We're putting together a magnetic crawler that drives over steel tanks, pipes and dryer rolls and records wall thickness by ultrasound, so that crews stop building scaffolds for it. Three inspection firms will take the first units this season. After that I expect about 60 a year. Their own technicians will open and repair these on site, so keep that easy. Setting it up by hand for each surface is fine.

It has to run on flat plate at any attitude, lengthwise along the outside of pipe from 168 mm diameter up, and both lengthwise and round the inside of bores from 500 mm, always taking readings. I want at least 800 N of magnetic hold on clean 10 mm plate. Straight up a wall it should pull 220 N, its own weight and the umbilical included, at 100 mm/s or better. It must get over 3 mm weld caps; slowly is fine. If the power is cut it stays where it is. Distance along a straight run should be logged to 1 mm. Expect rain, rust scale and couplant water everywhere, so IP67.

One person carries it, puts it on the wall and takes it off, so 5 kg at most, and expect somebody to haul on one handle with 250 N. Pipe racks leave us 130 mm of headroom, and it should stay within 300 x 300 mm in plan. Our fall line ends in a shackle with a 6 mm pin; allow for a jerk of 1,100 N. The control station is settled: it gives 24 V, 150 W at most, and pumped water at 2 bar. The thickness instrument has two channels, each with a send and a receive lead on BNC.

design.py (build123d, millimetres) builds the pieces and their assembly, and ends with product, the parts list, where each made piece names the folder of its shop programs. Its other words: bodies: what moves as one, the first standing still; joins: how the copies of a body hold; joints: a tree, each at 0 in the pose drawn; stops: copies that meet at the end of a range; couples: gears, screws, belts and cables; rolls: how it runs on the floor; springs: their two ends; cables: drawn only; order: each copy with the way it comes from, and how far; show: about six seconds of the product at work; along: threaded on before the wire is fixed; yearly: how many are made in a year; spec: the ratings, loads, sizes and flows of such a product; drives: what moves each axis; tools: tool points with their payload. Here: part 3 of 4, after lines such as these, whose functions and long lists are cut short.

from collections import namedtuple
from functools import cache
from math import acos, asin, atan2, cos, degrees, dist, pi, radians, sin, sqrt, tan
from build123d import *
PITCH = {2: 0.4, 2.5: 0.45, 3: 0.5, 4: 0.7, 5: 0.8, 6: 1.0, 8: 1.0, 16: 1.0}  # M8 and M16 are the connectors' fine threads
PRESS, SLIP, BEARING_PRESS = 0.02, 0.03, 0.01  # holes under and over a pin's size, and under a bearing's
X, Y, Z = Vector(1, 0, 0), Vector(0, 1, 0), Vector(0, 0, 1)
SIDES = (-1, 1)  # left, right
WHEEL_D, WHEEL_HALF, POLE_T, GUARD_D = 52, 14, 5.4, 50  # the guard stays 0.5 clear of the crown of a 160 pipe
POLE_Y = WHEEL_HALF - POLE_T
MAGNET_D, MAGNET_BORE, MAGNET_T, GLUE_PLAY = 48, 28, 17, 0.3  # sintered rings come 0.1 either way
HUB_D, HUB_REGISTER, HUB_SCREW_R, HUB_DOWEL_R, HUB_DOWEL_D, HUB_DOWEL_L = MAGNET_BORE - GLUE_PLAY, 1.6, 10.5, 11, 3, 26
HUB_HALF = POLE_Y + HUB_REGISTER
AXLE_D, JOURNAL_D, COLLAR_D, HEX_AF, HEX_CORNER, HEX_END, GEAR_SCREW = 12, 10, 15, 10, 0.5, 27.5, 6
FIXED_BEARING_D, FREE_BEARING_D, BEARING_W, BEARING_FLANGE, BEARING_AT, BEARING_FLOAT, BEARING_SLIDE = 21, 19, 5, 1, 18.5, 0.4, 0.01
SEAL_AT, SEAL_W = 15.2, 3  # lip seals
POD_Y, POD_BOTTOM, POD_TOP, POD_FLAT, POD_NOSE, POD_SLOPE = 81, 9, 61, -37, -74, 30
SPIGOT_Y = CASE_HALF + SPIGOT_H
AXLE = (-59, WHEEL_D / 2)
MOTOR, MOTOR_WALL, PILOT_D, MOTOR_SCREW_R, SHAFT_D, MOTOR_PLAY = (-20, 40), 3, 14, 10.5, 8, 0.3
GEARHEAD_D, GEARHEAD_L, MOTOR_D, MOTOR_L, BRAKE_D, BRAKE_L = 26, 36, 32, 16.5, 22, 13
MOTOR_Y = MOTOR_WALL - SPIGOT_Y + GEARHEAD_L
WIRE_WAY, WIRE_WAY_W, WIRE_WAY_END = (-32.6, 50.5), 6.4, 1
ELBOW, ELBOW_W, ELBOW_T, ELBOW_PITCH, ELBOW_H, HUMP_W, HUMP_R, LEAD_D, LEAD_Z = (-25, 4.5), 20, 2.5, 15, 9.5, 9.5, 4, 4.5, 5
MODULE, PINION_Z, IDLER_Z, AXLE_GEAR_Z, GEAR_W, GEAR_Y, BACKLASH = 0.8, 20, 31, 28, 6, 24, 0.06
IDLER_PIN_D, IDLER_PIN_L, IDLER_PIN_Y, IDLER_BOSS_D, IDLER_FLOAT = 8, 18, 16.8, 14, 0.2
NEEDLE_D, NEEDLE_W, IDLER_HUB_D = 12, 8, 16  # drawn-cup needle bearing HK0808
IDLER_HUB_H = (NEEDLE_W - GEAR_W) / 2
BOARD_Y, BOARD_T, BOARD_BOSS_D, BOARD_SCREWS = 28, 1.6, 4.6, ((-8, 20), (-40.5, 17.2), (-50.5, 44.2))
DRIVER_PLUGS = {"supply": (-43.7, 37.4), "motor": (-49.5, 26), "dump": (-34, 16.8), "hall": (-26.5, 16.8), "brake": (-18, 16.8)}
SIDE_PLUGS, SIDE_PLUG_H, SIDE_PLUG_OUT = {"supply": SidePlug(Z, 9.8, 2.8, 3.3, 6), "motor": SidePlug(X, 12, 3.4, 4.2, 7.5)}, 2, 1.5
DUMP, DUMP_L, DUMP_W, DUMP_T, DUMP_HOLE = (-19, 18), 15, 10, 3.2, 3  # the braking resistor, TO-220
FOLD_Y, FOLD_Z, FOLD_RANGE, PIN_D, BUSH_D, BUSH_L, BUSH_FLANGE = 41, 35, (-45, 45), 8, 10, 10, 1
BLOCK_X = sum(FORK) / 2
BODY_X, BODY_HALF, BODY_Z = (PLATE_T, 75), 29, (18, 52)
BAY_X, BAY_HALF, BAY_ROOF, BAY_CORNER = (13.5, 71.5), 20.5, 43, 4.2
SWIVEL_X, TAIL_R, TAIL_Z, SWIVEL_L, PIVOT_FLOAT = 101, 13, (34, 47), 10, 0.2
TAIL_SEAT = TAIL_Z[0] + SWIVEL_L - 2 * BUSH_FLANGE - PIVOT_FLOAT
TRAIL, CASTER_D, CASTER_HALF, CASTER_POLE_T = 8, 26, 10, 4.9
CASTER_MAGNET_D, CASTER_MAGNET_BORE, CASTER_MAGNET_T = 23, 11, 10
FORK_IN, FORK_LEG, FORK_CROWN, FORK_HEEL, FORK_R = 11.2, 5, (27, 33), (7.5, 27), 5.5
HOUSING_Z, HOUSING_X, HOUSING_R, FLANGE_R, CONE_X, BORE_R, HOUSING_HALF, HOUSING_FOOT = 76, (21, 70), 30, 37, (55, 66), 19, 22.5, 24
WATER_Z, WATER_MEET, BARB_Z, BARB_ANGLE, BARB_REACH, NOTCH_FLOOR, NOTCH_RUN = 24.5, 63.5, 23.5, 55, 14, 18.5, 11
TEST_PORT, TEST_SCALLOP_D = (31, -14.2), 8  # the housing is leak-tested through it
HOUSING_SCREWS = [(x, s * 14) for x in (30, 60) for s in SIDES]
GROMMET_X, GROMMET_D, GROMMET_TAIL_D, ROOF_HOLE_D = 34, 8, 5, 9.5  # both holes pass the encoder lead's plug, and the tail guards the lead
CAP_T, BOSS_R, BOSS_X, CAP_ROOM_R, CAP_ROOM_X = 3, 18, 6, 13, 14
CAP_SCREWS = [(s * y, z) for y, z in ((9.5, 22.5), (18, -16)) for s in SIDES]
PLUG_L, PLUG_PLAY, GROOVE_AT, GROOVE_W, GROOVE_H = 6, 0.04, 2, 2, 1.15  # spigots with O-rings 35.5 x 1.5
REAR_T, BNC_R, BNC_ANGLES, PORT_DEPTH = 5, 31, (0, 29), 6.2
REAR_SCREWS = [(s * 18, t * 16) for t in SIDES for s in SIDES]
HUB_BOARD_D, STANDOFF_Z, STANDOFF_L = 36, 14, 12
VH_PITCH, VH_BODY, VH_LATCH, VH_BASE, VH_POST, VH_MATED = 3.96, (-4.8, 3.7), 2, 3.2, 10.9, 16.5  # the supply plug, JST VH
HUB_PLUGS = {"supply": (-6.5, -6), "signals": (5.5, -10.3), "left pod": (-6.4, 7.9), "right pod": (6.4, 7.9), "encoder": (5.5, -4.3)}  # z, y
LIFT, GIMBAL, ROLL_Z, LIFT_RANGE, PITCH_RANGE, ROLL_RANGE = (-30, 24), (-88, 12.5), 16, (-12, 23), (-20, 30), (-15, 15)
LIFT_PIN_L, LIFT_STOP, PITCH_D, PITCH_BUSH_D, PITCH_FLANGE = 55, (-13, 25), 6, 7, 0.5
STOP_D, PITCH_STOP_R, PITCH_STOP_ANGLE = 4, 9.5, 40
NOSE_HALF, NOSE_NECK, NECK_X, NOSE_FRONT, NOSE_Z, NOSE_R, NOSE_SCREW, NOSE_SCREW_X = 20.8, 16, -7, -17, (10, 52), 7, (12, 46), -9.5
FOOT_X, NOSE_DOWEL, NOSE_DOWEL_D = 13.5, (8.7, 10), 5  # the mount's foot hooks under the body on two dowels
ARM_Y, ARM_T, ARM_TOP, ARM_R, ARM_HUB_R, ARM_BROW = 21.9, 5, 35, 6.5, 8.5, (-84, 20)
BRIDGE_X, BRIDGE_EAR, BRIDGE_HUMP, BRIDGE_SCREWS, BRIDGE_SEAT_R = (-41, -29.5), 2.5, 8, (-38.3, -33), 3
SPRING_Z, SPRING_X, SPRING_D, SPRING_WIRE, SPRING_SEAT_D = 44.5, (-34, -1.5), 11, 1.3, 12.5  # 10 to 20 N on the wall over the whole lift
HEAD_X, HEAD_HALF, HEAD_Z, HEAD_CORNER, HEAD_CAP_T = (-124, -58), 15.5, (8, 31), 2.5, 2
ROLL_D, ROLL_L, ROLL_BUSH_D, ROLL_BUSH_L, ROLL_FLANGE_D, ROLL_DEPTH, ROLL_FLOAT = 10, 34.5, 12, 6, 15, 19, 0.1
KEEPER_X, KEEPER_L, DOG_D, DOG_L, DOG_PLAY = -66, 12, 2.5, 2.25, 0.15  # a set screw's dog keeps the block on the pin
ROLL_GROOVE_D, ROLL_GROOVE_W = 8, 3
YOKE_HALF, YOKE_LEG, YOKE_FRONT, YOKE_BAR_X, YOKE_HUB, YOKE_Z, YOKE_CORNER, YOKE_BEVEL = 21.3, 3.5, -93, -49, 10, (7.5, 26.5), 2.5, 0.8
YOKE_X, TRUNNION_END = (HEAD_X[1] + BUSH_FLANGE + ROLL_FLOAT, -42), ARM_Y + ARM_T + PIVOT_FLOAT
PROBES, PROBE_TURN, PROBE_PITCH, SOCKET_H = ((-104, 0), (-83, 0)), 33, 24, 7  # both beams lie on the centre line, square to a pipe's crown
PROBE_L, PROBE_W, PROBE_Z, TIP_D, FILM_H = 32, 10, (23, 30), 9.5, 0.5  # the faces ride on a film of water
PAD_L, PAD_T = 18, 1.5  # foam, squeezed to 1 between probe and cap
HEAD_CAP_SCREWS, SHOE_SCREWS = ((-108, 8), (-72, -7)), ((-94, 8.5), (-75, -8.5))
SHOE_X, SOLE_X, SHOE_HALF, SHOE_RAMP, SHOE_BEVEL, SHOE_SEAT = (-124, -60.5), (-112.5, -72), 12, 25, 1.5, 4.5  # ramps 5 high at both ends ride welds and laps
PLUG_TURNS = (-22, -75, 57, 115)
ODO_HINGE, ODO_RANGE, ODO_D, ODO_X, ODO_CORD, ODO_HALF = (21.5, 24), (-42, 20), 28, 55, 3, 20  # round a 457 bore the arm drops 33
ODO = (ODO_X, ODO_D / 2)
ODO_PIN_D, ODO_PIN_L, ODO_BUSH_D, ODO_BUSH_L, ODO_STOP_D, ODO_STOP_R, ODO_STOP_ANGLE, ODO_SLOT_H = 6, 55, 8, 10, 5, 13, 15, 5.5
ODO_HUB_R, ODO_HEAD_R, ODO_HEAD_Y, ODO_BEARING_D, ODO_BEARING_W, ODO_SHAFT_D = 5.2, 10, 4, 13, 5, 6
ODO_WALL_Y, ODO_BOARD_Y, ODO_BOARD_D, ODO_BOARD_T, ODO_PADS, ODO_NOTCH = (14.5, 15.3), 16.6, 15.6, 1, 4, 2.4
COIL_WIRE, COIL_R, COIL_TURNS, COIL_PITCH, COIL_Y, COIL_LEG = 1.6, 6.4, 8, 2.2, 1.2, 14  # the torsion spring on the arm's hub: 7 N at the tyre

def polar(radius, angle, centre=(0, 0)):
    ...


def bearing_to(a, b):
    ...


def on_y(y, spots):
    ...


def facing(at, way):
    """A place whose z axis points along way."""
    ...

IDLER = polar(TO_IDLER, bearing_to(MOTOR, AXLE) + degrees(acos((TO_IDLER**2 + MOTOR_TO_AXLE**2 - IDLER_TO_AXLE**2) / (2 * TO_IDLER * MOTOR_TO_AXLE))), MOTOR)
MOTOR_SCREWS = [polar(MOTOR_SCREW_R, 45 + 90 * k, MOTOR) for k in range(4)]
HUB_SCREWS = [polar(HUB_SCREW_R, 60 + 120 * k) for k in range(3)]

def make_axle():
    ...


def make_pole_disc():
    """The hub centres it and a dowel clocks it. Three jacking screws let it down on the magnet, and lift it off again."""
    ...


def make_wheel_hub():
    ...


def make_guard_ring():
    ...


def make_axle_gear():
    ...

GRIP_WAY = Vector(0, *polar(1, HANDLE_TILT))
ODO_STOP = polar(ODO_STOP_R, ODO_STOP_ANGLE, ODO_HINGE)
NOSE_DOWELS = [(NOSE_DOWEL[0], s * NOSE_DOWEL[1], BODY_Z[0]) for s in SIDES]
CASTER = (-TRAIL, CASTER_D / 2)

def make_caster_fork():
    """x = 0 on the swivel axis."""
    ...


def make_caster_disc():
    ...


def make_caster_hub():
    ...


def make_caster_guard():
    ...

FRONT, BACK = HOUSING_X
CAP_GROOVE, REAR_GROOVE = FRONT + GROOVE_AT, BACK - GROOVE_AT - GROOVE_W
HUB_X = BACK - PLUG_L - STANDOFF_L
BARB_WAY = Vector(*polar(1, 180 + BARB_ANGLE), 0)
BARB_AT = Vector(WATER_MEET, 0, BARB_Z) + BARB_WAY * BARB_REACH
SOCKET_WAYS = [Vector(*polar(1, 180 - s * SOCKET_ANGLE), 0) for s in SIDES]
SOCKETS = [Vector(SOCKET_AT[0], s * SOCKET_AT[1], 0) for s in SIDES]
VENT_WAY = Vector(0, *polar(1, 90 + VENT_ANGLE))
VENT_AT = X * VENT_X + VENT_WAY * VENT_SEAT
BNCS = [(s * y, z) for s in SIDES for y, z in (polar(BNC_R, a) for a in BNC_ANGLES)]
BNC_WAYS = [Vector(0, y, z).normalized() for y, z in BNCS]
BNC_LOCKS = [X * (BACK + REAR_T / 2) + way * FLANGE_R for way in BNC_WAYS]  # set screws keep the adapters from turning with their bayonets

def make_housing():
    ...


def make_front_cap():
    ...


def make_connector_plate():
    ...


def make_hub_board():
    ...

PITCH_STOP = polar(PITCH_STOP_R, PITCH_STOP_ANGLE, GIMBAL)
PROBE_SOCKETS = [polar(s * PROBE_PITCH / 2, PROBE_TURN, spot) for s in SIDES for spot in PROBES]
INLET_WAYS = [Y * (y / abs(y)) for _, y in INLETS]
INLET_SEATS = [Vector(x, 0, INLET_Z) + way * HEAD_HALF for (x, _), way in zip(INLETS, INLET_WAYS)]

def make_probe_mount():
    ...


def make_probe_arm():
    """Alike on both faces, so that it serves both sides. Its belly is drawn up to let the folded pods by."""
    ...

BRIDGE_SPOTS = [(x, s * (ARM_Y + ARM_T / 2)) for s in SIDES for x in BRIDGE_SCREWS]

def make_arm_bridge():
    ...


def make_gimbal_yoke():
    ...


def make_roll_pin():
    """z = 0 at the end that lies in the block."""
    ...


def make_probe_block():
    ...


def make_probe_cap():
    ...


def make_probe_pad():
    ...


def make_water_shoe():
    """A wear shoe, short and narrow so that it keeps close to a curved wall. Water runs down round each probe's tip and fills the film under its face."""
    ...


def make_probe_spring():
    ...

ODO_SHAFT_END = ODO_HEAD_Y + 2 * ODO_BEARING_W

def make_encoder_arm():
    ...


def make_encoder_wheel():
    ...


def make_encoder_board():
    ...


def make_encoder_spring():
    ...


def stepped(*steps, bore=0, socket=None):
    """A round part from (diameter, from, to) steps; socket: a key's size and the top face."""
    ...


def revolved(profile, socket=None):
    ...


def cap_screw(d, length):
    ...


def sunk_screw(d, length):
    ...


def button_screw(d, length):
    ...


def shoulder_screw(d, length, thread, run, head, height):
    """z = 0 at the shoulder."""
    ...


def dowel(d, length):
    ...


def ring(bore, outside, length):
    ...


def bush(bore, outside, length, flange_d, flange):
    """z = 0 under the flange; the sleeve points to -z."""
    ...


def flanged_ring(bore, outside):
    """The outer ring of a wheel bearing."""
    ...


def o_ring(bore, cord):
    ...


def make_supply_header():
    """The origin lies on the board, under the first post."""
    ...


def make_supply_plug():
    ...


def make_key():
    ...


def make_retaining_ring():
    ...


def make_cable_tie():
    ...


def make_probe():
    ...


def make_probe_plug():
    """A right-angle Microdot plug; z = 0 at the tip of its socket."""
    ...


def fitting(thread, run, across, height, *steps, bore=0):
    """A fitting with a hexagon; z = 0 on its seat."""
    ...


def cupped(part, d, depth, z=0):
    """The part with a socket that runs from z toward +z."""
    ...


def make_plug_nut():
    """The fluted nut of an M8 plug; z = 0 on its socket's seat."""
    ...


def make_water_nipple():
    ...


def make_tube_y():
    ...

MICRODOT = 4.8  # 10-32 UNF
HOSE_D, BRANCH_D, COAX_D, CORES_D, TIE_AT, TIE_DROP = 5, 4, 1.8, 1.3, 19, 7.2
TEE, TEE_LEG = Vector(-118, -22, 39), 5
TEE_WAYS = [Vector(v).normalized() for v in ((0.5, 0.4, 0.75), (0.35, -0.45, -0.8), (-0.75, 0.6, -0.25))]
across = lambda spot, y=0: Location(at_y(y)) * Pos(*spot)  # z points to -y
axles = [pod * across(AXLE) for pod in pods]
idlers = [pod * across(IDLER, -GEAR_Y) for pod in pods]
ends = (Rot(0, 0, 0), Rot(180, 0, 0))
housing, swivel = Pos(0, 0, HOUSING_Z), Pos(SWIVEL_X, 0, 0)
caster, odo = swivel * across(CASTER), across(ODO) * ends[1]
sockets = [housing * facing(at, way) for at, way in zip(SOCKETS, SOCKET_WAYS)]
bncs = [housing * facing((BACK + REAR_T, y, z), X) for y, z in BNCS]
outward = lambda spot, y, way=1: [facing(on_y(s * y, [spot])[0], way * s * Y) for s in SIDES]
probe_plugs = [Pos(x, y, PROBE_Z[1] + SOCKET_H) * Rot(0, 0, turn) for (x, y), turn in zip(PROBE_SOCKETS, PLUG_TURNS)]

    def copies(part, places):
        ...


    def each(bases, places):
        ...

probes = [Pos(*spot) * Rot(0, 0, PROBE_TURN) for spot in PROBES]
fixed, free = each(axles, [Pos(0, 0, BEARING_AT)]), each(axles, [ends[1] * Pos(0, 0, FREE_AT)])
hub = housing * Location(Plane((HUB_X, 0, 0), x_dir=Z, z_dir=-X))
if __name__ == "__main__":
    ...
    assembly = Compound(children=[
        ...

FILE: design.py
        *copies(ring(IDLER_PIN_D + SLIP, NEEDLE_D, NEEDLE_W), each(idlers, [Pos(0, 0, -IDLER_HUB_H)])),  # Idler bearing
        *copies(dowel(IDLER_PIN_D, IDLER_PIN_L), each(idlers, [Pos(0, 0, IDLER_PIN_Y - GEAR_Y)])),  # Idler pin
        *copies(make_axle_gear(), each(axles, [Pos(0, 0, GEAR_Y)])),  # Axle gear
        *copies(sunk_screw(GEAR_SCREW, 12), each(axles, [Pos(0, 0, GEAR_Y + GEAR_W)])),  # Gear screw
        *copies(make_axle(), axles),  # Axle
        *copies(make_key(), axles),  # Wheel key
        *copies(make_retaining_ring(), each(axles, [Pos(0, 0, -WHEEL_HALF - 1)])),  # Retaining ring
        *copies(ring(COLLAR_D - 0.1, FIXED_BEARING_D + 0.1, SEAL_W), each(axles, [Pos(0, 0, SEAL_AT)])),  # Collar seal
        *copies(ring(AXLE_D - 0.1, FREE_BEARING_D + 0.1, SEAL_W), each(axles, [ends[1] * Pos(0, 0, SEAL_AT)])),  # Lip seal
        *copies(flanged_ring(14.86, FIXED_BEARING_D), fixed),  # Locating bearing outer
        *copies(ring(AXLE_D, 14.8, BEARING_W), fixed),  # Locating bearing inner
        *copies(flanged_ring(12.96, FREE_BEARING_D), free),  # Axle bearing outer
        *copies(ring(JOURNAL_D, 12.9, BEARING_W), free),  # Axle bearing inner
        *copies(ring(4.3, 12, 1), each(free, [Pos(0, 0, BEARING_W)])),  # Axle washer
        *copies(button_screw(4, 8), each(free, [Pos(0, 0, BEARING_W + 1)])),  # Axle screw
        *copies(make_wheel_hub(), each(axles, [Pos(0, 0, -HUB_HALF)])),  # Wheel hub
        *copies(dowel(HUB_DOWEL_D, HUB_DOWEL_L), each(axles, [Pos(HUB_DOWEL_R, 0, -HUB_DOWEL_L / 2)])),  # Wheel dowel
        *copies(ring(MAGNET_BORE, MAGNET_D, MAGNET_T), each(axles, [Pos(0, 0, -MAGNET_T / 2)])),  # Wheel magnet
        *copies(make_guard_ring(), each(axles, [Pos(0, 0, -MAGNET_T / 2)])),  # Guard ring
        *copies(make_pole_disc(), each(axles, [end * Pos(0, 0, POLE_Y) for end in ends])),  # Pole disc
        *copies(sunk_screw(3, 12), each(axles, [end * Pos(x, y, WHEEL_HALF) for end in ends for x, y in HUB_SCREWS])),  # Pole screw
        housing * make_housing(),  # Housing-1
        *copies(sunk_screw(4, 14), [facing((x, y, BAY_ROOF), -Z) for x, y in HOUSING_SCREWS]),  # Housing screw
        housing * Pos(*TEST_PORT, NOTCH_FLOOR) * cap_screw(3, 6),  # Test screw-1
        Pos(GROMMET_X, 0, BODY_Z[1]) * stepped((GROMMET_TAIL_D, BAY_ROOF - BODY_Z[1], 0), (GROMMET_D + 0.6, 0, 6), bore=2.2),  # Grommet-1
        housing * make_front_cap(),  # Front cap-1
        *copies(cap_screw(2.5, 8), [housing * facing((FRONT - CAP_T, y, z), -X) for y, z in CAP_SCREWS]),  # Cap screw
        *copies(o_ring(35.5, 1.5), [housing * facing((x + GROOVE_W / 2, 0, 0), X) for x in (CAP_GROOVE, REAR_GROOVE)]),  # Housing seal
        *copies(fitting(8, 5, 10, 2.5, (9.4, 2.5, 10.5), (7, 10.5, 13), (8, 13, 17)), sockets),  # Pod socket
        *copies(make_plug_nut(), sockets),  # Plug nut
        *copies(revolved([(0, 18.5), (4.6, 18.5), (4.6, 21.5), (3.8, 21.5), (3.8, 23), (4.9, 23), (4.9, 36), (3.6, 46), (0, 46)]), sockets),  # Pod plug
        housing * facing(VENT_AT, VENT_WAY) * fitting(5, 5, 7, 2, (7.8, 2, 4)),  # Vent-1
        housing * make_connector_plate(),  # Connector plate-1
        *copies(cap_screw(3, 10), [housing * facing((BACK + REAR_T, y, z), X) for y, z in REAR_SCREWS]),  # Rear screw
        housing * facing((BACK + REAR_T, 0, 0), X) * cupped(fitting(16, 10, 20, 3, (19, 3, 13)), 13, 8, 5),  # Umbilical socket-1
        *copies(cupped(stepped((MICRODOT, -REAR_T - 4, -REAR_T), (6, -REAR_T, 0), (12, 0, 2), (9.6, 2, 13)), 8.2, 8, 5), bncs),  # BNC adapter
        *copies(stepped((3, -3, 0), socket=(1.5, 0)), [housing * facing(at, way) for at, way in zip(BNC_LOCKS, BNC_WAYS)]),  # Adapter screw
        *copies(cupped(stepped((6.2, 0.5, 5.5), (4, 5.5, 10)), MICRODOT, 3.5, 0.5), each(bncs, [ends[1] * Pos(0, 0, REAR_T)])),  # Coax plug
        housing * facing((BACK, 0, WATER_Z), X) * make_water_nipple(),  # Water nipple-1
        housing * facing(BARB_AT, BARB_WAY) * fitting(5, 5, 7, 2.5, (3.6, 2.5, 10), bore=2.4),  # Water barb-1
        *copies(cupped(fitting(2.5, 5, 4.5, STANDOFF_L), 2.5, 6, STANDOFF_L - 6), [housing * facing((BACK - PLUG_L, 0, s * STANDOFF_Z), -X) for s in SIDES]),  # Standoff
        hub * make_hub_board(),  # Hub board-1
        hub * Pos(*HUB_PLUGS["supply"], BOARD_T) * make_supply_header(),  # Supply header-1
        hub * Pos(*HUB_PLUGS["supply"], BOARD_T) * make_supply_plug(),  # Supply plug-1
        *copies(cap_screw(2.5, 6), [housing * facing((HUB_X - BOARD_T, 0, s * STANDOFF_Z), -X) for s in SIDES]),  # Hub screw
        *copies(bush(PIN_D, BUSH_D, 4, 15, BUSH_FLANGE), [swivel * facing((0, 0, z), s * Z) for z, s in zip((TAIL_Z[0], TAIL_SEAT), SIDES)]),  # Swivel bush
        swivel * make_caster_fork(),  # Caster fork-1
        swivel * Pos(0, 0, FORK_CROWN[1]) * shoulder_screw(PIN_D, SWIVEL_L, 6, 6, 13, 4),  # Swivel screw-1
        caster * Pos(0, 0, -FORK_IN) * shoulder_screw(6, 28, 5, FORK_LEG, 10, 3),  # Caster axle-1
        caster * Pos(0, 0, -CASTER_HALF) * make_caster_hub(),  # Caster hub-1
        caster * Pos(0, 0, -CASTER_MAGNET_T / 2) * ring(CASTER_MAGNET_BORE, CASTER_MAGNET_D, CASTER_MAGNET_T),  # Caster magnet-1
        caster * Pos(0, 0, -CASTER_MAGNET_T / 2) * make_caster_guard(),  # Caster guard-1
        *copies(make_caster_disc(), [caster * end * Pos(0, 0, CASTER_HALF - CASTER_POLE_T) for end in ends]),  # Caster disc
        *copies(bush(6, 8, 8, 12, BUSH_FLANGE), [caster * end * Pos(0, 0, CASTER_HALF) for end in ends]),  # Caster bush
        Location() * make_encoder_arm(),  # Encoder arm-1

        *copies(ring(ODO_PIN_D + SLIP, ODO_BUSH_D, ODO_BUSH_L), outward(ODO_HINGE, ODO_HALF, -1)),  # Encoder bush
        across(ODO_HINGE, ODO_PIN_L / 2) * dowel(ODO_PIN_D, ODO_PIN_L),  # Encoder pin-1
        across(ODO_STOP, BODY_HALF) * dowel(ODO_STOP_D, 14),  # Encoder stop-1
        across(ODO_HINGE, COIL_Y) * make_encoder_spring(),  # Encoder spring-1
        odo * make_encoder_wheel(),  # Encoder wheel-1
        odo * o_ring(ODO_D - 2 * ODO_CORD, ODO_CORD),  # Encoder tyre-1
        odo * Pos(0, 0, ODO_SHAFT_END - 2) * stepped((4, 0, 2)),  # Encoder magnet-1
        *copies(ring(8.26, ODO_BEARING_D, ODO_BEARING_W), [odo * Pos(0, 0, ODO_HEAD_Y + k * ODO_BEARING_W) for k in range(2)]),  # Encoder bearing outer
        *copies(ring(ODO_SHAFT_D, 8.2, ODO_BEARING_W), [odo * Pos(0, 0, ODO_HEAD_Y + k * ODO_BEARING_W) for k in range(2)]),  # Encoder bearing inner
        across(ODO, ODO_BOARD_Y + ODO_BOARD_T) * make_encoder_board(),  # Encoder board-1
        odo * stepped((ODO_BOARD_D + 0.4, ODO_BOARD_Y + ODO_BOARD_T, ODO_HALF - 0.3)),  # Potting-1
        Location() * make_probe_mount(),  # Probe mount-1
        *copies(cap_screw(4, 20), [facing((NOSE_SCREW_X, s * NOSE_SCREW[0], NOSE_SCREW[1]), -X) for s in SIDES]),  # Mount screw
        *copies(dowel(NOSE_DOWEL_D, 16), [facing(Vector(at) + Z * 9, -Z) for at in NOSE_DOWELS]),  # Mount dowel
        *copies(make_probe_arm(), [Pos(0, s * (ARM_Y + ARM_T / 2), 0) for s in SIDES]),  # Probe arm
        Location() * make_arm_bridge(),  # Arm bridge-1
        *copies(cap_screw(2.5, 6), [Pos(x, y, ARM_TOP + BRIDGE_EAR) for x, y in BRIDGE_SPOTS]),  # Bridge screw
        facing((SPRING_X[0], 0, SPRING_Z), X) * make_probe_spring(),  # Probe spring-1
        across(LIFT, LIFT_PIN_L / 2) * dowel(PIN_D, LIFT_PIN_L),  # Lift pin-1
        *copies(bush(PIN_D, BUSH_D, 5.5, 15, BUSH_FLANGE), outward(LIFT, ARM_Y, -1)),  # Lift bush
        across(LIFT_STOP, LIFT_PIN_L / 2) * dowel(PIN_D, LIFT_PIN_L),  # Lift stop-1
        *copies(ring(3.2, 9, 0.8), outward(GIMBAL, TRUNNION_END)),  # Pitch washer
        *copies(button_screw(3, 8), outward(GIMBAL, TRUNNION_END + 0.8)),  # Pitch screw
        *copies(bush(PITCH_D, PITCH_BUSH_D, 4.5, 11, PITCH_FLANGE), outward(GIMBAL, ARM_Y, -1)),  # Pitch bush
        *copies(dowel(STOP_D, 8), outward(PITCH_STOP, YOKE_HALF - YOKE_LEG)),  # Pitch stop
        facing((YOKE_X[1] - ROLL_L, 0, ROLL_Z), X) * make_roll_pin(),  # Roll pin-1
        facing((HEAD_X[1] - ROLL_DEPTH, 0, ROLL_Z), X) * ring(ROLL_D + SLIP, ROLL_BUSH_D, ROLL_BUSH_L),  # Roll sleeve-1
        facing((HEAD_X[1], 0, ROLL_Z), X) * bush(ROLL_D + SLIP, ROLL_BUSH_D, ROLL_BUSH_L, ROLL_FLANGE_D, BUSH_FLANGE),  # Roll bush-1
        Pos(KEEPER_X, 0, ROLL_Z + ROLL_GROOVE_D / 2 + DOG_PLAY) * stepped((DOG_D, 0, DOG_L), (4, DOG_L, KEEPER_L), socket=(2, KEEPER_L)),  # Keeper screw-1
        Location() * make_gimbal_yoke(),  # Gimbal yoke-1
        Location() * make_probe_block(),  # Probe block-1
        *copies(make_probe(), probes),  # Probe
        *copies(make_probe_pad(), each(probes, [Pos(0, 0, HEAD_Z[1] - PAD_T)])),  # Probe pad
        Pos(0, 0, HEAD_Z[1]) * make_probe_cap(),  # Probe cap-1
        *copies(cap_screw(2.5, 6), [Pos(x, y, HEAD_Z[1] + HEAD_CAP_T) for x, y in HEAD_CAP_SCREWS]),  # Probe cap screw
        *copies(make_probe_plug(), probe_plugs),  # Probe plug
        Location() * make_water_shoe(),  # Water shoe-1
        *copies(cap_screw(2.5, 10), [facing((x, y, SHOE_SEAT), -Z) for x, y in SHOE_SCREWS]),  # Shoe screw
        *copies(fitting(3, 3.5, 5, 2.5, (3.4, 2.5, 8), bore=2), map(facing, INLET_SEATS, INLET_WAYS)),  # Shoe barb
        Pos(TEE) * make_tube_y(),  # Tube Y-1
        housing * Location(Plane(SOCKETS[0] + SOCKET_WAYS[0] * TIE_AT, x_dir=Z.cross(SOCKET_WAYS[0]), z_dir=SOCKET_WAYS[0])) * make_cable_tie(),  # Cable tie-1
    ])


# ---------------------------------------------------------------- the product
ALUMINIUM, BLACK, GREY, STEEL = "aluminium 6061-T6", "#17171a anodised aluminium", "#33363c anodised aluminium", "stainless steel"
YELLOW, HOSE, BRANCH, JACKET, CORES = "#f2d500 plastic", "#a8b400 plastic", "#d4b81e plastic", "black plastic", "red plastic"


def made(name, material=ALUMINIUM, finish=BLACK, **more):
    return {name: {"folder": name.lower().replace(" ", "_"), "material": material, "finish": finish, **more}}


def bought(name, what, finish=STEEL, **more):
    return {name: {"bought": what, "finish": finish, **more}}


def male(d, pitch, start, end):
    return {"male": True, "d": d, "pitch": pitch, "from": list(start), "to": list(end)}


def female(d, pitch, start, end):
    return {**male(d, pitch, start, end), "male": False}


def stud(d, run, pitch=None):
    """The thread under a bought part's seat."""
    return male(d, pitch or PITCH[d], (0, 0, 0), (0, 0, -run))


def of(piece, count=1, side=0):
    """The names of a piece's copies; with count to a side, those of the left (0) or the right (1)."""
    return [f"{piece}-{side * count + i + 1}" for i in range(count)]


def put(names, way=None, travel=40, **more):
    return {"put": [names] if isinstance(names, str) else names, **({"from": list(way), "travel": travel} if way is not None else {}), **more}


def group(name, steps, way, travel=60):
    return [{"group": name, "steps": steps}, put("@" + name, way, travel)]


def joined(names, to, how):
    return [[name, to, how] for name in names]


def hinge(name, on, moves, at, axis, **more):
    return {"name": name, "type": "hinge", "on": on, "moves": moves, "at": list(at), "axis": list(axis), **more}


def cable(d, finish, leaves, arrives, *runs):
    """runs: a body and the points that it carries. Between its two ends the cable passes each point evenly."""
    points = [(body, Vector(at)) for body, *spots in runs for at in spots]
    legs = [(b - a).normalized() for (_, a), (_, b) in zip(points, points[1:])]
    ways = [Vector(leaves), *(a + b for a, b in zip(legs, legs[1:])), Vector(arrives)]
    return {"d": d, "finish": finish, "through": [[body, [round(v, 2) for v in at], [round(v, 3) for v in way.normalized()]] for (body, at), way in zip(points, ways)]}


GEARMOTOR = "flat brushless DC motor 24 V 28 W, 32 mm, with reinforced three-stage planetary gearhead 26 mm 103:1 (8 N m short-time), Hall sensors and power-off brake 0.04 N m"
LOCATING_BEARING, AXLE_BEARING = "flanged stainless ball bearing F6801-2RS 12x21x5", "flanged stainless ball bearing F6800-2RS 10x19x5"
TIP_BEARING, ODO_BEARING, POD_PLUG = "open ball bearing 688 8x16x4", "sealed stainless ball bearing 686-2RS 6x13x5", "M8 four-pole plug, moulded on its lead"
POLYMER, NITRILE = dict(finish="dark grey plastic", material="acetal (POM)"), dict(finish="black rubber", material="rubber NBR")
PLATED, MICRODOT_PITCH = dict(finish="nickel", material="brass C360"), 0.8

pieces = {
    **made("Body"), **made("Hinge block"), **made("Left wing"), **made("Right wing"), **made("Handle", finish="#a5121c anodised aluminium"),
    **made("Pivot pin", "stainless steel 303", STEEL), **made("Pod plate", "stainless steel 304", STEEL),
    **made("Clamp shoe", "stainless steel 303", "blackened steel"), **made("Tether post", "stainless steel 304", STEEL),
    **made("Pod case"), **made("Gear cover"), **made("Board frame"), **made("Pod lid"), **made("Cable elbow"), **made("Scraper", "brass C360", "brass"), **made("Driver board", "FR4", "green"),
    **made("Pinion", "case-hardening steel 16MnCr5", "steel"), **made("Idler", "case-hardening steel 16MnCr5", "steel"), **made("Axle gear", "case-hardening steel 16MnCr5", "steel"),
    **made("Axle", "stainless steel 316", STEEL), **made("Wheel hub", "stainless steel 303", STEEL), **made("Guard ring", "brass C360", "brass"), **made("Pole disc", "mild steel S235", "nickel"),
    **made("Housing"), **made("Front cap"), **made("Connector plate"), **made("Hub board", "FR4", "green"),
    **made("Caster fork", "stainless steel 303", "blackened steel"), **made("Caster hub", "stainless steel 303", STEEL), **made("Caster guard", "brass C360", "brass"), **made("Caster disc", "mild steel S235", "nickel"),
    **made("Encoder arm"), **made("Encoder wheel", "stainless steel 303", STEEL), **made("Encoder spring", "stainless spring steel 301", STEEL), **made("Encoder board", "FR4", "green"),
    **made("Probe mount"), **made("Probe arm"), **made("Arm bridge"), **made("Probe spring", "stainless steel 304", STEEL), **made("Gimbal yoke", "stainless steel 304", STEEL),
    **made("Roll pin", "stainless steel 420", STEEL), **made("Probe block", finish=GREY), **made("Probe cap", finish=GREY), **made("Water shoe", "acetal (POM)", "black plastic"),
    **made("Probe pad", "foam", "black rubber"),  # soft closed-cell EPDM foam
    **{name: {"bought": size, "finish": STEEL} for name, size in {
        "Block dowel": "ISO2338 4x8", "Clamp washer": "ISO7089 M6", "Pin washer": "ISO7089 M4", "Pin rear screw": "ISO4762 M4x8",
        "Pin front screw": "ISO10642 M4x10", "Plate screw": "ISO10642 M5x14", "Pod dowel": "ISO2338 4x10", "Earth screw": "ISO4762 M3x4",
        "Earth washer": "ISO7089 M3", "Handle screw": "ISO10642 M4x12", "Heel screw": "ISO4762 M5x16", "Post screw": "ISO10642 M4x12",
        "Cover screw": "ISO4762 M2.5x8", "Lid screw": "ISO4762 M2.5x16", "Elbow screw": "ISO4762 M2.5x6", "Board screw": "ISO4762 M2x6",
        "Motor screw": "ISO10642 M2.5x8", "Gear screw": "ISO10642 M6x12", "Adapter screw": "ISO4026 M3x3",
        "Axle screw": "ISO7380 M4x8", "Pole screw": "ISO10642 M3x12", "Housing screw": "ISO10642 M4x14", "Cap screw": "ISO4762 M2.5x8", "Rear screw": "ISO4762 M3x10",
        "Hub screw": "ISO4762 M2.5x6", "Encoder pin": "ISO2338 6x55", "Encoder stop": "ISO2338 5x14", "Wheel dowel": "ISO2338 3x26", "Scraper screw": "ISO10642 M2.5x8",
        "Mount screw": "ISO4762 M4x20", "Mount dowel": "ISO2338 5x16", "Bridge screw": "ISO4762 M2.5x6", "Lift pin": "ISO2338 8x55", "Lift stop": "ISO2338 8x55",
        "Pitch stop": "ISO2338 4x8", "Probe cap screw": "ISO4762 M2.5x6", "Shoe screw": "ISO4762 M2.5x10"}.items()},
    **{name: {"bought": size, "finish": "blackened steel", "material": "stainless steel 304"} for name, size in {
        "Block screw": "ISO4762 M4x12", "Pod screw": "ISO4762 M4x10", "Pitch screw": "ISO7380 M3x8", "Dump screw": "ISO7380 M3x8",
        "Pitch washer": "large washer ISO 7093 M3, A2"}.items()},
    **bought("Clamp screw", "ISO4762 M6x80", material="stainless steel 316"),  # A4-80, waxed, tightened to 9 N m
    **bought("Keeper screw", "set screw with dog point ISO 4028 M4x12, A2", material="stainless steel 304", threads=[male(4, PITCH[4], (0, 0, KEEPER_L), (0, 0, DOG_L))]),
    **bought("Idler pin", "hardened and ground dowel pin ISO 8734 8x18", "steel", material="bearing steel 100Cr6"),
    **bought("Idler bearing", "drawn-cup needle bearing HK0808 8x12x8", "steel", grams=3),
    **bought("Fold bush", "flanged polymer bush 8x10x10", **POLYMER), **bought("Caster bush", "flanged polymer bush 6x8x8", **POLYMER),
    **bought("Swivel bush", "flanged polymer bush 8x10x4", **POLYMER), **bought("Encoder bush", "polymer sleeve bush 6x8x10", **POLYMER),
    **bought("Lift bush", "flanged polymer bush 8x10x5.5", **POLYMER), **bought("Pitch bush", "flanged polymer bush 6x7x4.5", **POLYMER),
    **bought("Roll bush", "flanged polymer bush 10x12x6, flange 15", **POLYMER), **bought("Roll sleeve", "polymer sleeve bush 10x12x6", **POLYMER),
    **bought("Swivel screw", "stainless low-head shoulder screw 8x10 M6", "blackened steel", material="stainless steel 303", threads=[stud(6, 6)]),
    **bought("Caster axle", "stainless shoulder screw 6x28 M5", "blackened steel", material="stainless steel 303", threads=[stud(5, FORK_LEG)]),
    **bought("Cover seal", "O-ring NBR 68x1, laid in its groove", **NITRILE), **bought("Elbow seal", "ORING 12x1.5", **NITRILE),
    **bought("Housing seal", "ORING 35.5x1.5", **NITRILE), **bought("Encoder tyre", "ORING 22x3", **NITRILE),
    **bought("Collar seal", "shaft lip seal NBR 15x21x3", **NITRILE), **bought("Lip seal", "shaft lip seal NBR 12x19x3", **NITRILE),
    **bought("Grommet", "rubber grommet 8 mm with tail, moulded on its lead", **NITRILE), **bought("Lead gland", "rubber gland sleeve 4.5x6x6", **NITRILE),
    **bought("Dump resistor", "power resistor 47 ohm 30 W, TO-220, with leads and plug", "black plastic", grams=2),
    **bought("Gearmotor", GEARMOTOR, grams=170, threads=[female(2.5, PITCH[2.5], (x - MOTOR[0], z - MOTOR[1], 0), (x - MOTOR[0], z - MOTOR[1], -6)) for x, z in MOTOR_SCREWS]),
    **bought("Gearmotor shaft", GEARMOTOR, grams=12),
    **bought("Axle bearing outer", AXLE_BEARING, grams=4), **bought("Axle bearing inner", AXLE_BEARING, grams=2),
    **bought("Locating bearing outer", LOCATING_BEARING, grams=4.5), **bought("Locating bearing inner", LOCATING_BEARING, grams=2.5),
    **bought("Pinion bearing outer", TIP_BEARING, grams=2), **bought("Pinion bearing inner", TIP_BEARING, grams=1),
    **bought("Encoder bearing outer", ODO_BEARING, grams=1.7), **bought("Encoder bearing inner", ODO_BEARING, grams=1),
    **bought("Wheel key", "parallel key DIN 6885 A 4x4x20, A4", material="stainless steel 316"), **bought("Axle washer", "large washer ISO 7093 M4, A4", material="stainless steel 316"),
    **bought("Retaining ring", "circlip DIN 471 12x1, stainless", material="stainless spring steel 301", flexible=True),
    **bought("Wheel magnet", "neodymium ring magnet N52 48x28x17, axial, nickel plated", "nickel", grams=152),  # about 500 N a wheel on bare 10 mm plate
    **bought("Caster magnet", "neodymium ring magnet N52 23x11x10, axial, nickel plated", "nickel", grams=24),  # about 200 N, against 60 N at full pull
    **bought("Encoder magnet", "neodymium disc magnet 4x2, diametral", "nickel", grams=0.2),
    **bought("Potting", "polyurethane potting resin", "black plastic", grams=1), **bought("Elbow potting", "polyurethane potting resin", "black plastic", grams=0.2),
    **bought("Pod socket", "M8 four-pole panel connector 30 V 4 A, IP67", grams=7, threads=[stud(8, 5), male(8, 1, (0, 0, 17), (0, 0, 13))], **PLATED),
    **bought("Plug nut", POD_PLUG, grams=2, threads=[female(8, 1, (0, 0, 13), (0, 0, 17))], **PLATED), **bought("Pod plug", POD_PLUG, YELLOW, grams=4),
    **bought("Bus header", "connector header Pico-Lock 1.5, four poles, 3 A", "black plastic", grams=0.2),
    **bought("Bus plug", "connector plug Pico-Lock 1.5, four poles, 3 A, crimped on its lead", "black plastic", grams=0.1),
    **bought("Phase header", "connector header Pico-Lock 2.0, four poles, 6 A", "black plastic", grams=0.4),
    **bought("Phase plug", "connector plug Pico-Lock 2.0, four poles, 6 A, crimped on its lead", "black plastic", grams=0.2),
    **bought("Supply header", "connector header JST B2P-VH, 10 A", "white plastic", grams=0.6),
    **bought("Supply plug", "connector plug JST VHR-2N, 10 A, crimped on its lead", "white plastic", grams=0.9),
    **bought("Test screw", "stainless sealing screw M3x6, socket head with captive O-ring", material="stainless steel 304", threads=[stud(3, 6)]),
    **bought("Vent", "screw-in membrane vent M5, IP67", material="stainless steel 316", threads=[stud(5, 5)]),
    **bought("Umbilical socket", "ten-pole panel socket M16, 60 V 7 A, IP67", "black chrome", grams=24, threads=[stud(16, 10)]),
    # the BNC adapters screw into the plate with M6 in place of a panel nut
    **bought("BNC adapter", "BNC to Microdot bulkhead adapter, 50 ohm", grams=7, threads=[stud(6, REAR_T), male(MICRODOT, MICRODOT_PITCH, (0, 0, -REAR_T), (0, 0, -REAR_T - 4))], **PLATED),
    **bought("Coax plug", "Microdot 10-32 straight plug", grams=1.5, threads=[female(MICRODOT, MICRODOT_PITCH, (0, 0, 0.5), (0, 0, 4))], **PLATED),
    **bought("Probe plug", "Microdot 10-32 right-angle plug", "gold", grams=3, threads=[female(MICRODOT, MICRODOT_PITCH, (0, 0, -3.5), (0, 0, 0))]),
    **bought("Probe", "dual-element ultrasonic transducer 5 MHz, contact face 9.5", grams=18,
             threads=[male(MICRODOT, MICRODOT_PITCH, (s * PROBE_PITCH / 2, 0, PROBE_Z[1] + SOCKET_H), (s * PROBE_PITCH / 2, 0, PROBE_Z[1] + 3)) for s in SIDES]),
    **bought("Water nipple", "quick-coupling nipple DN2.7, M5, with seal", material="stainless steel 303", threads=[stud(5, 5)]),
    **bought("Water barb", "hose barb M5 for 3.2 mm bore, with seal", threads=[stud(5, 5)], **PLATED),
    **bought("Shoe barb", "hose barb M3 for 3 mm bore, DN2, with seal", threads=[stud(3, 3.5)], **PLATED),
    **bought("Cable tie", "nylon cable tie 2 mm", "#c8c8c4 plastic", material="PA6"),
    **bought("Tube Y", "hose Y connector 3 mm", "#d8c060 plastic", material="PP"),
    **bought("Standoff", "brass standoff M2.5x12, male and female", threads=[stud(2.5, 5), female(2.5, PITCH[2.5], (0, 0, STANDOFF_L), (0, 0, STANDOFF_L - 6))], **PLATED),
}

bodies = {
    "frame": ["Body-1"],
    "caster": ["Caster fork-1", "Swivel screw-1", "Caster axle-1"],
    "caster wheel": ["Caster hub-1", "Caster magnet-1", "Caster guard-1", *of("Caster disc", 2), *of("Caster bush", 2)],
    "encoder arm": ["Encoder arm-1", "Encoder board-1", "Potting-1", *of("Encoder bearing outer", 2), *of("Encoder bush", 2)],
    "encoder wheel": ["Encoder wheel-1", "Encoder tyre-1", "Encoder magnet-1", *of("Encoder bearing inner", 2)],
    "probe arm": [*of("Probe arm", 2), "Arm bridge-1", *of("Bridge screw", 4), *of("Lift bush", 2), *of("Pitch bush", 2), "Lift stop-1"],
    "yoke": ["Gimbal yoke-1", "Roll pin-1", *of("Pitch washer", 2), *of("Pitch screw", 2), *of("Pitch stop", 2)],
    "probe head": ["Probe block-1", *of("Probe", 2), *of("Probe pad", 2), "Probe cap-1", *of("Probe cap screw", 2), *of("Probe plug", 4), "Water shoe-1", *of("Shoe screw", 2),
                   *of("Shoe barb", 2), "Roll sleeve-1", "Roll bush-1", "Keeper screw-1", "Tube Y-1"],  # the Y hangs in its hoses
}
joints = [
    # "load": the wall's shape sets the sprung arms and the gimbal
    hinge("swivel", "frame", "caster", (SWIVEL_X, 0, TAIL_Z[0]), Z),
    hinge("caster wheel", "caster", "caster wheel", (SWIVEL_X - TRAIL, 0, CASTER[1]), Y),
    hinge("encoder lift", "frame", "encoder arm", *on_y(0, [ODO_HINGE]), -Y, range=list(ODO_RANGE), lifted=True, holds_by="load"),
    hinge("encoder wheel", "encoder arm", "encoder wheel", *on_y(0, [ODO]), Y),
    hinge("probe lift", "frame", "probe arm", *on_y(0, [LIFT]), Y, range=list(LIFT_RANGE), lifted=True, holds_by="load"),
    hinge("probe pitch", "probe arm", "yoke", *on_y(0, [GIMBAL]), Y, range=list(PITCH_RANGE), lifted=True, holds_by="load"),
    hinge("probe roll", "yoke", "probe head", (YOKE_X[0], 0, ROLL_Z), X, range=list(ROLL_RANGE), lifted=True, holds_by="load"),
]
stop_pairs = {"encoder lift": (ODO_RANGE, "Encoder arm-1", "Encoder stop-1"), "probe lift": (LIFT_RANGE, "Lift stop-1", "Probe mount-1"),
              "probe pitch": (PITCH_RANGE, "Pitch stop-1", "Probe arm-1"), "probe roll": (ROLL_RANGE, "Probe block-1", "Gimbal yoke-1")}
joins = [
    *joined([*of("Block dowel", 4), "Encoder pin-1", "Encoder stop-1", *of("Mount dowel", 2), *of("Swivel bush", 2)], "Body-1", "press"),
    *joined(of("Caster bush", 2), "Caster hub-1", "press"), *joined([*of("Caster disc", 2), "Caster magnet-1"], "Caster hub-1", "glue"), ["Caster guard-1", "Caster magnet-1", "glue"],
    *joined([*of("Encoder bearing outer", 2), "Encoder board-1", "Potting-1"], "Encoder arm-1", "glue"),
    *joined(of("Encoder bearing inner", 2), "Encoder wheel-1", "press"), *joined(["Encoder magnet-1", "Encoder tyre-1"], "Encoder wheel-1", "glue"),
    *joined(of("Encoder bush", 2), "Encoder arm-1", "press"), ["Lift pin-1", "Probe mount-1", "press"],
    *joined([*of("Pitch stop", 2), "Roll pin-1"], "Gimbal yoke-1", "press"), *joined(["Roll sleeve-1", "Roll bush-1"], "Probe block-1", "press"),
    *([f"{piece}-{k}", f"Probe arm-{k}", "press"] for piece in ("Lift bush", "Pitch bush") for k in (1, 2)), *(["Lift stop-1", arm, "glue"] for arm in of("Probe arm", 2)),
    # thread lock on the screws that hold pivots together
    *joined(["Swivel screw-1", "Caster axle-1"], "Caster fork-1", "glue"), *joined(of("Pitch screw", 2), "Gimbal yoke-1", "glue"), ["Keeper screw-1", "Probe block-1", "glue"],
    ["Grommet-1", "Housing-1", "press"], ["Cable tie-1", "Pod plug-1", "tie"],
    ["Supply header-1", "Hub board-1", "solder"], ["Supply plug-1", "Supply header-1", "press"],
]
order = [
    put("Body-1"), put("Swivel bush-1", -Z), put("Swivel bush-2", Z), put(of("Mount dowel", 2), -Z),
    *group("housing", [
        put("Housing-1"),
        *group("rear", [
            put("Connector plate-1"), put("Housing seal-2", -X), put("Umbilical socket-1", X), put(of("BNC adapter", 4), X),
            *(put(f"Adapter screw-{k + 1}", way) for k, way in enumerate(BNC_WAYS)), put(of("Standoff", 2), -X),
            *group("hub", [put("Hub board-1"), put("Supply header-1", -X)], -X), put(of("Hub screw", 2), -X), put("Supply plug-1", -X)], X),
        put(of("Rear screw", 4), X), put("Water nipple-1", X), put("Water barb-1", BARB_WAY), put("Test screw-1", Z)], Z),
    put(of("Housing screw", 4), -Z),
    put("Grommet-1", -Z),  # with the encoder's lead, whose plug goes first through roof and floor
    *group("encoder", [
        put("Encoder arm-1"), put("Encoder bush-1", -Y), put("Encoder bush-2", Y), put("Encoder board-1", Y), put("Potting-1", in_place="poured"), put("Encoder spring-1", -Y),
        *group("odometer", [
            put("Encoder wheel-1"), put("Encoder tyre-1", -Y), put("Encoder magnet-1", Y),
            *(put([f"Encoder bearing outer-{k}", f"Encoder bearing inner-{k}"], Y) for k in (1, 2))], -Y)], -Z),
    put("Encoder pin-1", -Y, 70), put("Encoder stop-1", Y),
    # the cap goes on last, once the encoder's lead and the sockets' long leads are plugged to the hub board
    *group("front", [put("Front cap-1"), put("Housing seal-1", X), put("Vent-1", VENT_WAY), *(put(f"Pod socket-{k + 1}", way) for k, way in enumerate(SOCKET_WAYS))], -X),
    put(of("Cap screw", 4), -X),
    *group("caster", [
        put("Caster fork-1"),
        *group("caster wheel", [
            put("Caster hub-1"), put("Caster disc-1", -Y), put("Caster magnet-1", Y), put("Caster guard-1", Y), put("Caster disc-2", Y),
            put("Caster bush-1", -Y), put("Caster bush-2", Y)], -Z),
        put("Caster axle-1", -Y)], -Z),
    put("Swivel screw-1", Z),
]
couples, drives = [], []

for k, (s, side) in enumerate(zip(SIDES, ("left", "right"))):
    my = lambda piece, count=1: of(piece, count, k)
    one = lambda piece: my(piece)[0]
    wing, wheel, idler, motor, fold = (f"{side} {part}" for part in ("wing", "wheel", "idler", "motor shaft", "fold"))
    wing_piece, y = f"{side.title()} wing-1", s * POD_Y
    outers, inners = ([one(f"{kind} bearing {part}") for kind in ("Locating", "Axle")] for part in ("outer", "inner"))
    seals, poles, cover_seals = [one("Collar seal"), one("Lip seal")], my("Pole disc", 2), my("Cover seal", 3)
    headers, plugs = ([one(f"{kind} {part}") for kind in ("Bus", "Phase")] for part in ("header", "plug"))
    bodies[wing] = [wing_piece, *outers, *seals, *cover_seals, *headers, *plugs, *(name for piece, count in {
        "Pivot pin": 1, "Pin washer": 1, "Pin rear screw": 1, "Pod plate": 1, "Pin front screw": 1, "Plate screw": 2, "Pod screw": 2, "Pod dowel": 1, "Earth screw": 1, "Earth washer": 1,
        "Handle": 1, "Handle screw": 1, "Heel screw": 1, "Tether post": 1, "Post screw": 1, "Elbow potting": 1, "Pinion bearing outer": 1,
        "Pod case": 1, "Gear cover": 1, "Board frame": 1, "Pod lid": 1, "Cover screw": 5, "Lid screw": 5, "Cable elbow": 1,
        "Elbow seal": 1, "Lead gland": 1, "Elbow screw": 4, "Driver board": 1, "Board screw": 3, "Dump resistor": 1, "Dump screw": 1, "Scraper": 1, "Scraper screw": 2,
        "Gearmotor": 1, "Motor screw": 4, "Idler pin": 1}.items() for name in my(piece, count))]
    bodies[wheel] = [*inners, *poles, *my("Pole screw", 6), *map(one, (
        "Axle", "Axle gear", "Gear screw", "Wheel key", "Retaining ring", "Axle washer", "Axle screw", "Wheel hub", "Wheel dowel", "Wheel magnet", "Guard ring"))]
    bodies[idler], bodies[motor] = [one("Idler"), one("Idler bearing")], [one("Gearmotor shaft"), one("Pinion"), one("Pinion bearing inner")]
    joints += [
        hinge(fold, "frame", wing, (BLOCK_X, s * FOLD_Y, FOLD_Z), s * X, range=list(FOLD_RANGE), lifted=True, holds_by=[one("Clamp shoe"), one("Pod plate")]),
        *(hinge(body, wing, body, *on_y(y + offset, [at]), Y) for body, at, offset in ((wheel, AXLE, 0), (idler, IDLER, -GEAR_Y), (motor, MOTOR, -GEAR_Y)))]
    stop_pairs[fold] = FOLD_RANGE, one("Pod plate"), one("Clamp shoe")
    couples += [{"follows": idler, "drive": wheel, "ratio": -AXLE_GEAR_Z / IDLER_Z, "between": [one("Idler"), one("Axle gear")]},
                {"follows": motor, "drive": idler, "ratio": -IDLER_Z / PINION_Z, "between": [one("Pinion"), one("Idler")]}]
    # 38 mN m at 1.5 A and 9000 rpm free at the motor, 103 x 28 / 20 = 144 to 1, 71 % efficient; the driver allows 4.1 A for two seconds.
    # Both wheels pull 300 N rated, for 222 N of weight and umbilical and 37 N of drag on an upright wall. With that load, levering a wheel
    # off the plate against its 500 N takes 9.0 N m at a 3 weld cap and 10.4 at a 5 lap; the caster at that lap takes 6.7.
    # They run 347 degrees a second under the crawler's own weight, and 290 at rated pull.
    drives.append({"joint": wheel, "by": [one("Gearmotor"), one("Gearmotor shaft")], "rated": 3.9, "peak": 10.6, "speed": 347, "brake": True})
    joins += [
        *joined(my("Fold bush", 2), one("Hinge block"), "press"), *joined([*seals, one("Idler pin"), one("Pod dowel")], one("Pod case"), "press"),
        [outers[0], one("Pod case"), "glue"],  # retaining compound
        *joined(headers, one("Driver board"), "solder"), *([plug, header, "press"] for plug, header in zip(plugs, headers)),
        *joined(inners, one("Axle"), "press"), [one("Retaining ring"), one("Axle"), "snap"], [one("Idler bearing"), one("Idler"), "press"],
        *joined([one("Pinion"), one("Pinion bearing inner")], one("Gearmotor shaft"), "glue"),  # medium-strength retaining compound, cured before the gears are greased
        *joined([one("Gear screw"), one("Axle screw")], one("Axle"), "glue"), *joined([one("Pin front screw"), one("Pin rear screw")], one("Pivot pin"), "glue"),  # thread lock
        [one("Elbow potting"), one("Cable elbow"), "glue"],  # it holds the lead's cores against a pull
        [one("Wheel dowel"), one("Wheel hub"), "press"], [one("Lead gland"), one("Cable elbow"), "press"],
        [one("Wheel magnet"), one("Wheel hub"), "glue"], [one("Guard ring"), one("Wheel magnet"), "glue"]]
    order += [
        put(my("Block dowel", 2), s * Y),
        *group(f"{side} hinge", [put(one("Hinge block")), put(my("Fold bush", 2)[0], -s * X), put(my("Fold bush", 2)[1], s * X)], s * Y),
        put(my("Block screw", 4), s * Y), put(wing_piece, s * Y), put(one("Pivot pin"), X, 90),
        put(one("Pod plate"), -X), put([one("Pin front screw"), *my("Plate screw", 2)], -X), put(one("Pin washer"), X), put(one("Pin rear screw"), X),
        put(one("Clamp shoe"), -X), put(one("Clamp washer"), X), put(one("Clamp screw"), X, 90),
        *group(f"{side} pod", [
            put(one("Pod case")), put(one("Idler pin"), -Y), put(one("Pod dowel"), X),
            *group(wheel, [
                put(one("Wheel hub")), put(one("Wheel dowel"), -Y), put(poles[0], -Y), put(my("Pole screw", 6)[:3], -Y), put(one("Wheel magnet"), Y), put(one("Guard ring"), Y),
                put(poles[1], Y), put(my("Pole screw", 6)[3:], Y)], Vector(-1, 0, -0.5).normalized()),
            *group(f"{side} axle", [put(one("Axle")), put(one("Wheel key"), X)], -Y, 70), put(one("Retaining ring"), Y),
            put(seals[0], -Y), put(seals[1], Y), put([outers[0], inners[0]], -Y), put([outers[1], inners[1]], Y), put(one("Axle washer"), Y), put(one("Axle screw"), Y),
            put(one("Scraper"), -Z), put(my("Scraper screw", 2), -Z), put(one("Elbow seal"), Z),
            *group(f"{side} elbow", [put(one("Cable elbow")), put(one("Lead gland"), -X), put(one("Elbow potting"), in_place="poured")], Z), put(my("Elbow screw", 4), Z),
            put([one("Gearmotor"), one("Gearmotor shaft")], Y, 70), put(my("Motor screw", 4), -Y), put(one("Pinion"), -Y), put(one("Axle gear"), -Y), put(one("Gear screw"), -Y),
            *group(idler, [put(one("Idler")), put(one("Idler bearing"), -Y)], -Y),
            put([one("Pinion bearing outer"), one("Pinion bearing inner")], -Y), put(cover_seals[0], -Y), put(one("Gear cover"), -Y),
            put(my("Cover screw", 5), -Y), put(one("Dump resistor"), Y), put(one("Dump screw"), Y),
            *group(f"{side} driver", [put(one("Driver board")), put(headers, Y)], Y), put(my("Board screw", 3), Y),
            *(put(plug, path=[list(kind.way * kind.length), list(Y * 30)]) for plug, kind in zip(plugs, SIDE_PLUGS.values())),
            put(cover_seals[1], Y), put(one("Board frame"), Y), *group(f"{side} lid", [put(one("Pod lid")), put(cover_seals[2], -Y)], Y), put(my("Lid screw", 5), Y)], -X),
        put([*my("Pod screw", 2), one("Earth washer")], X), put(one("Earth screw"), X), put(one("Tether post"), Z), put(one("Post screw"), -Z),
        *(put(one(piece), (0, s * GRIP_WAY.Y, GRIP_WAY.Z), 60) for piece in ("Handle", "Handle screw")), put(one("Heel screw"), X, 70)]

order += [
    *group("probe carrier", [
        put("Probe mount-1"), put("Lift pin-1", Y, 70),
        *group("gimbal", [
            put("Probe block-1"), put("Roll sleeve-1", X), put("Roll bush-1", X),
            *(put(f"Shoe barb-{k + 1}", way) for k, way in enumerate(INLET_WAYS)), put("Water shoe-1", -Z), put(of("Shoe screw", 2), -Z),
            put(of("Probe", 2), Z), put(of("Probe pad", 2), Z), put("Probe cap-1", Z), put(of("Probe cap screw", 2), Z),
            *group("yoke", [put("Gimbal yoke-1"), put("Pitch stop-1", -Y), put("Pitch stop-2", Y), put("Roll pin-1", X)], X), put("Keeper screw-1", Z)], -X),
        *(step for k, s in enumerate(SIDES) for step in (
            *group(f"arm {k + 1}", [put(f"Probe arm-{k + 1}"), put([f"Lift bush-{k + 1}", f"Pitch bush-{k + 1}"], -s * Y)], s * Y),
            put(f"Pitch washer-{k + 1}", s * Y), put(f"Pitch screw-{k + 1}", s * Y))),
        put("Lift stop-1", Y, 70), put("Probe spring-1", -X), put("Arm bridge-1", -X, 12), put(of("Bridge screw", 4), Z)], -Z),
    put(of("Mount screw", 2), -X),
    put(of("Probe plug", 4), Z), put(of("Coax plug", 4), -X), put("Tube Y-1", Z),
    *(put([f"Plug nut-{k + 1}", f"Pod plug-{k + 1}"], way) for k, way in enumerate(SOCKET_WAYS)), put("Cable tie-1", in_place="tied"),
]

# Supply: 24 V, 6.3 A (150 W) from the control box, which holds the stop button and cuts this rail, through the umbilical socket (7 A) to the hub board (10 A plug).
# 24 V, 3 A a pod at most: a 3.15 A fuse on the hub board, 3 A plugs for AWG 24, M8 socket (4 A), yellow lead (24 V, 0 V, RS-485 A and B), elbow, driver board.
# Motor rail: behind a blocking diode on each driver board, so that a motor that is driven downhill can feed neither brake nor controller.
# Its controller watches that rail and above 27 V chops it into the dump resistor on the case: 15 W, for 11 W at full speed and load.
# 5 V, from a 600 mA step-down converter on each board: 100 mA a pod for controller, Hall sensors and the transceiver into 60 ohm; 100 mA for encoder and line driver.
# Each motor: a three-phase bridge with its own gate drive and dead time (DRV8316, 8 A), 1.5 A rated and 4.1 A peak, by the motor lead (6 A plug, AWG 20).
# The controller reads the phase currents and holds current times duty to 2.8 A, which leaves the peak torque up to 15 mm/s.
# In reverse it stops at 3.1 A, 8 N m a wheel, so that the tail stays on the wall.
# Each brake: a low-side switch ahead of the diode, 24 V 0.1 A, by the brake lead; it closes whenever the supply is cut or the lead breaks.
# Hall sensors: three inputs of the driver board, by the Hall lead. Encoder: A and B by its own cable to the hub board, and on as RS-422.
# Probes: a sending and a receiving coax each, to the BNC adapters. Couplant: nipple, barb, hose, Y and a branch to each probe's tip.
# Coaxes and hose arch to the head, with slack for it to hang at its lift, pitch and roll stops.
UP = Z * HOUSING_Z
on_hub = lambda plug: Vector(HUB_X - BOARD_T - 1, HUB_PLUGS[plug][1], HOUSING_Z + HUB_PLUGS[plug][0])
plug_ways = [Vector(*polar(1, turn), 0) for turn in PLUG_TURNS]
plug_ends = [Vector(x, y, HEAD_Z[1] + 11.8) + way * 12 for (x, y), way in zip(PROBE_SOCKETS, plug_ways)]
coax_runs = [
    [(42, -28, 71), (22, -25, 56), (0, -22, 61), (-25, -25, 56), (-50, -34, 60), (-69, -37, 66), (-86, -23, 57)],
    [(45, -28, 88), (30, -29, 78), (18, -28, 64), (0, -25, 58), (-25, -30, 54), (-50, -41, 57), (-71, -43, 60), (-84, -35, 52)],
    [(42, 30, 75), (15, 29, 70), (-9, 33, 68), (-38, 46, 66), (-58, 50, 62), (-73, 46, 57), (-80, 32, 47)],
    [(45, 28, 88), (28, 28, 78), (14, 29, 73), (-9, 33, 70.5), (-38, 46, 68.5), (-58, 50, 64.5), (-74, 46, 59.5), (-81, 35, 50)]]
wire_exit = polar(MOTOR_D / 2 + 1.8, bearing_to(MOTOR, WIRE_WAY), MOTOR)
plug_top = on_hub("supply") - X * (VH_MATED - 1) - Y * VH_PITCH / 2
hub_runs = [[(33, -16, 74), (27.5, -10.5, 73), (28.5, -8, 70.5), plug_top], [(HUB_X - 9, -13, HOUSING_Z + 4), on_hub("signals")]]
branch_runs = [[(-132, -5, 33), (-133, 13, 29), (-125, 27, 27), (-117.5, 28, 26)], [(-113, -31, 27), (-107, -36, 23), (-101.5, -32, 24.5)]]

cables = [
    *(cable(d, CORES, -X, X, ("frame", *(UP + Vector(x, y, s * 2) for x, y in ((BACK - 5, -2), (HUB_X + 7, -8), (HUB_X + 3, -15.5), (HUB_X - 4, -16.3))), *run))
      for s, d, run in zip(SIDES, (2, CORES_D), hub_runs)),
    cable(2.2, JACKET, -X, -Z, ("frame", on_hub("encoder"), (42, -2.5, 78), (38, 0, 68), (GROMMET_X, 0, 60.5), (GROMMET_X, 0, 54), (GROMMET_X, 0, 47), (GROMMET_X, 0, BAY_ROOF)),
          ("encoder arm", (41, 0.5, 36), (54, 6, 38.5), (63, 12, 39), (60, 17.5, 35), (ODO_X, ODO_HALF - 1.2, 29), (ODO_X, ODO_BOARD_Y + ODO_BOARD_T + 1.2, ODO[1] + ODO_PADS))),
    *(cable(COAX_D, JACKET, -X, -way, ("frame", Vector(BACK - 10, y, z) + UP, *run[:-2]), ("probe head", *run[-2:], end))
      for (y, z), run, end, way in zip(BNCS, coax_runs, plug_ends, plug_ways)),
    cable(HOSE_D, HOSE, BARB_WAY, -TEE_WAYS[0],
          ("frame", BARB_AT + UP + BARB_WAY * 2.5, BARB_AT + UP + BARB_WAY * 10, (40, -26.5, 97), (26, -26.5, 88), (10, -21.5, 75),
           SOCKETS[0] + SOCKET_WAYS[0] * (TIE_AT + 1) + UP - Z * TIE_DROP, (-30, -21.5, 61), (-56, -27, 62)),
          ("probe head", (-79, -33, 75), (-99, -26, 70), TEE + TEE_WAYS[0] * TEE_LEG)),
    *(cable(BRANCH_D, BRANCH, leaves, -way, ("probe head", TEE + leaves * TEE_LEG, *run, seat + way * 8, seat + way * 2.5))
      for leaves, run, seat, way in zip(TEE_WAYS[:0:-1], branch_runs, INLET_SEATS, INLET_WAYS)),
]
for s, side, socket, way in zip(SIDES, ("left", "right"), SOCKETS, SOCKET_WAYS):
    wing, lead_y, lead_z = f"{side} wing", s * POD_Y + ELBOW[1], POD_TOP + LEAD_Z
    in_pod = lambda spot, y: (spot[0], s * POD_Y + y, spot[1])
    on_driver = lambda plug: in_pod(DRIVER_PLUGS[plug], BOARD_Y + BOARD_T + 1)
    behind = lambda plug: Vector(on_driver(plug)) + SIDE_PLUGS[plug].way * (SIDE_PLUGS[plug].mouth + SIDE_PLUG_OUT)
    bow = (abs(lead_y) + 28) / 2
    service_loop = [UP + Vector(30 - 2.2 * n, *polar(8.5 - s * 1.5, s * 60 + s * 75 * n)) for n in range(7)]  # the cap draws 45 off the housing
    cables += [
        cable(CORES_D, CORES, -X, way, ("frame", on_hub(f"{side} pod"), on_hub(f"{side} pod") - X * 12, *service_loop, socket - way * 5 + UP)),
        cable(LEAD_D, YELLOW, way, X, ("frame", socket + way * 46 + UP, (-54, s * 31, 76), (-72, s * 39, 75)),
              (wing, (-80.5, s * bow, 72), (-71, lead_y - s * 5, 69), (-53, lead_y + s * 2, 66.5), (ELBOW[0] - ELBOW_W / 2 - 2, lead_y, lead_z), (ELBOW[0] - 3, lead_y, lead_z))),
        cable(CORES_D, CORES, -Z, -Z, (wing, (ELBOW[0], lead_y, lead_z), (ELBOW[0], lead_y, POD_TOP - 2.5), in_pod((-28.5, 52.7), 5.5), in_pod(WIRE_WAY, 11), in_pod(wire_exit, MOTOR_Y),
                                       in_pod(wire_exit, BOARD_Y - 2), in_pod((-36.3, 50.6), 30.3), in_pod((-40.5, 49.5), 31.5), in_pod((-43.3, 46), 31), behind("supply"))),
        cable(CORES_D, CORES, -X, -Z, (wing, in_pod((DUMP[0] + DUMP_HOLE - DUMP_L, DUMP[1]), SPIGOT_Y + 1.5), in_pod((-33.5, 21.5), 25), in_pod((-32.5, 25), 28.5),
                                       in_pod((-33, 22.5), 31.3), on_driver("dump"))),
        *(cable(CORES_D, CORES, *on_y(0, [polar(1, angle)]), way, (wing, in_pod(polar(MOTOR_D / 2 - 1, angle, MOTOR), 31), end))
          for end, angle, way in ((behind("motor"), 220, -X), (on_driver("hall"), 252, -Z), (on_driver("brake"), 275, -Z)))]
on_coil = lambda spot, z: [ODO_HINGE[0] + spot[0], COIL_Y - z, ODO_HINGE[1] + spot[1]]
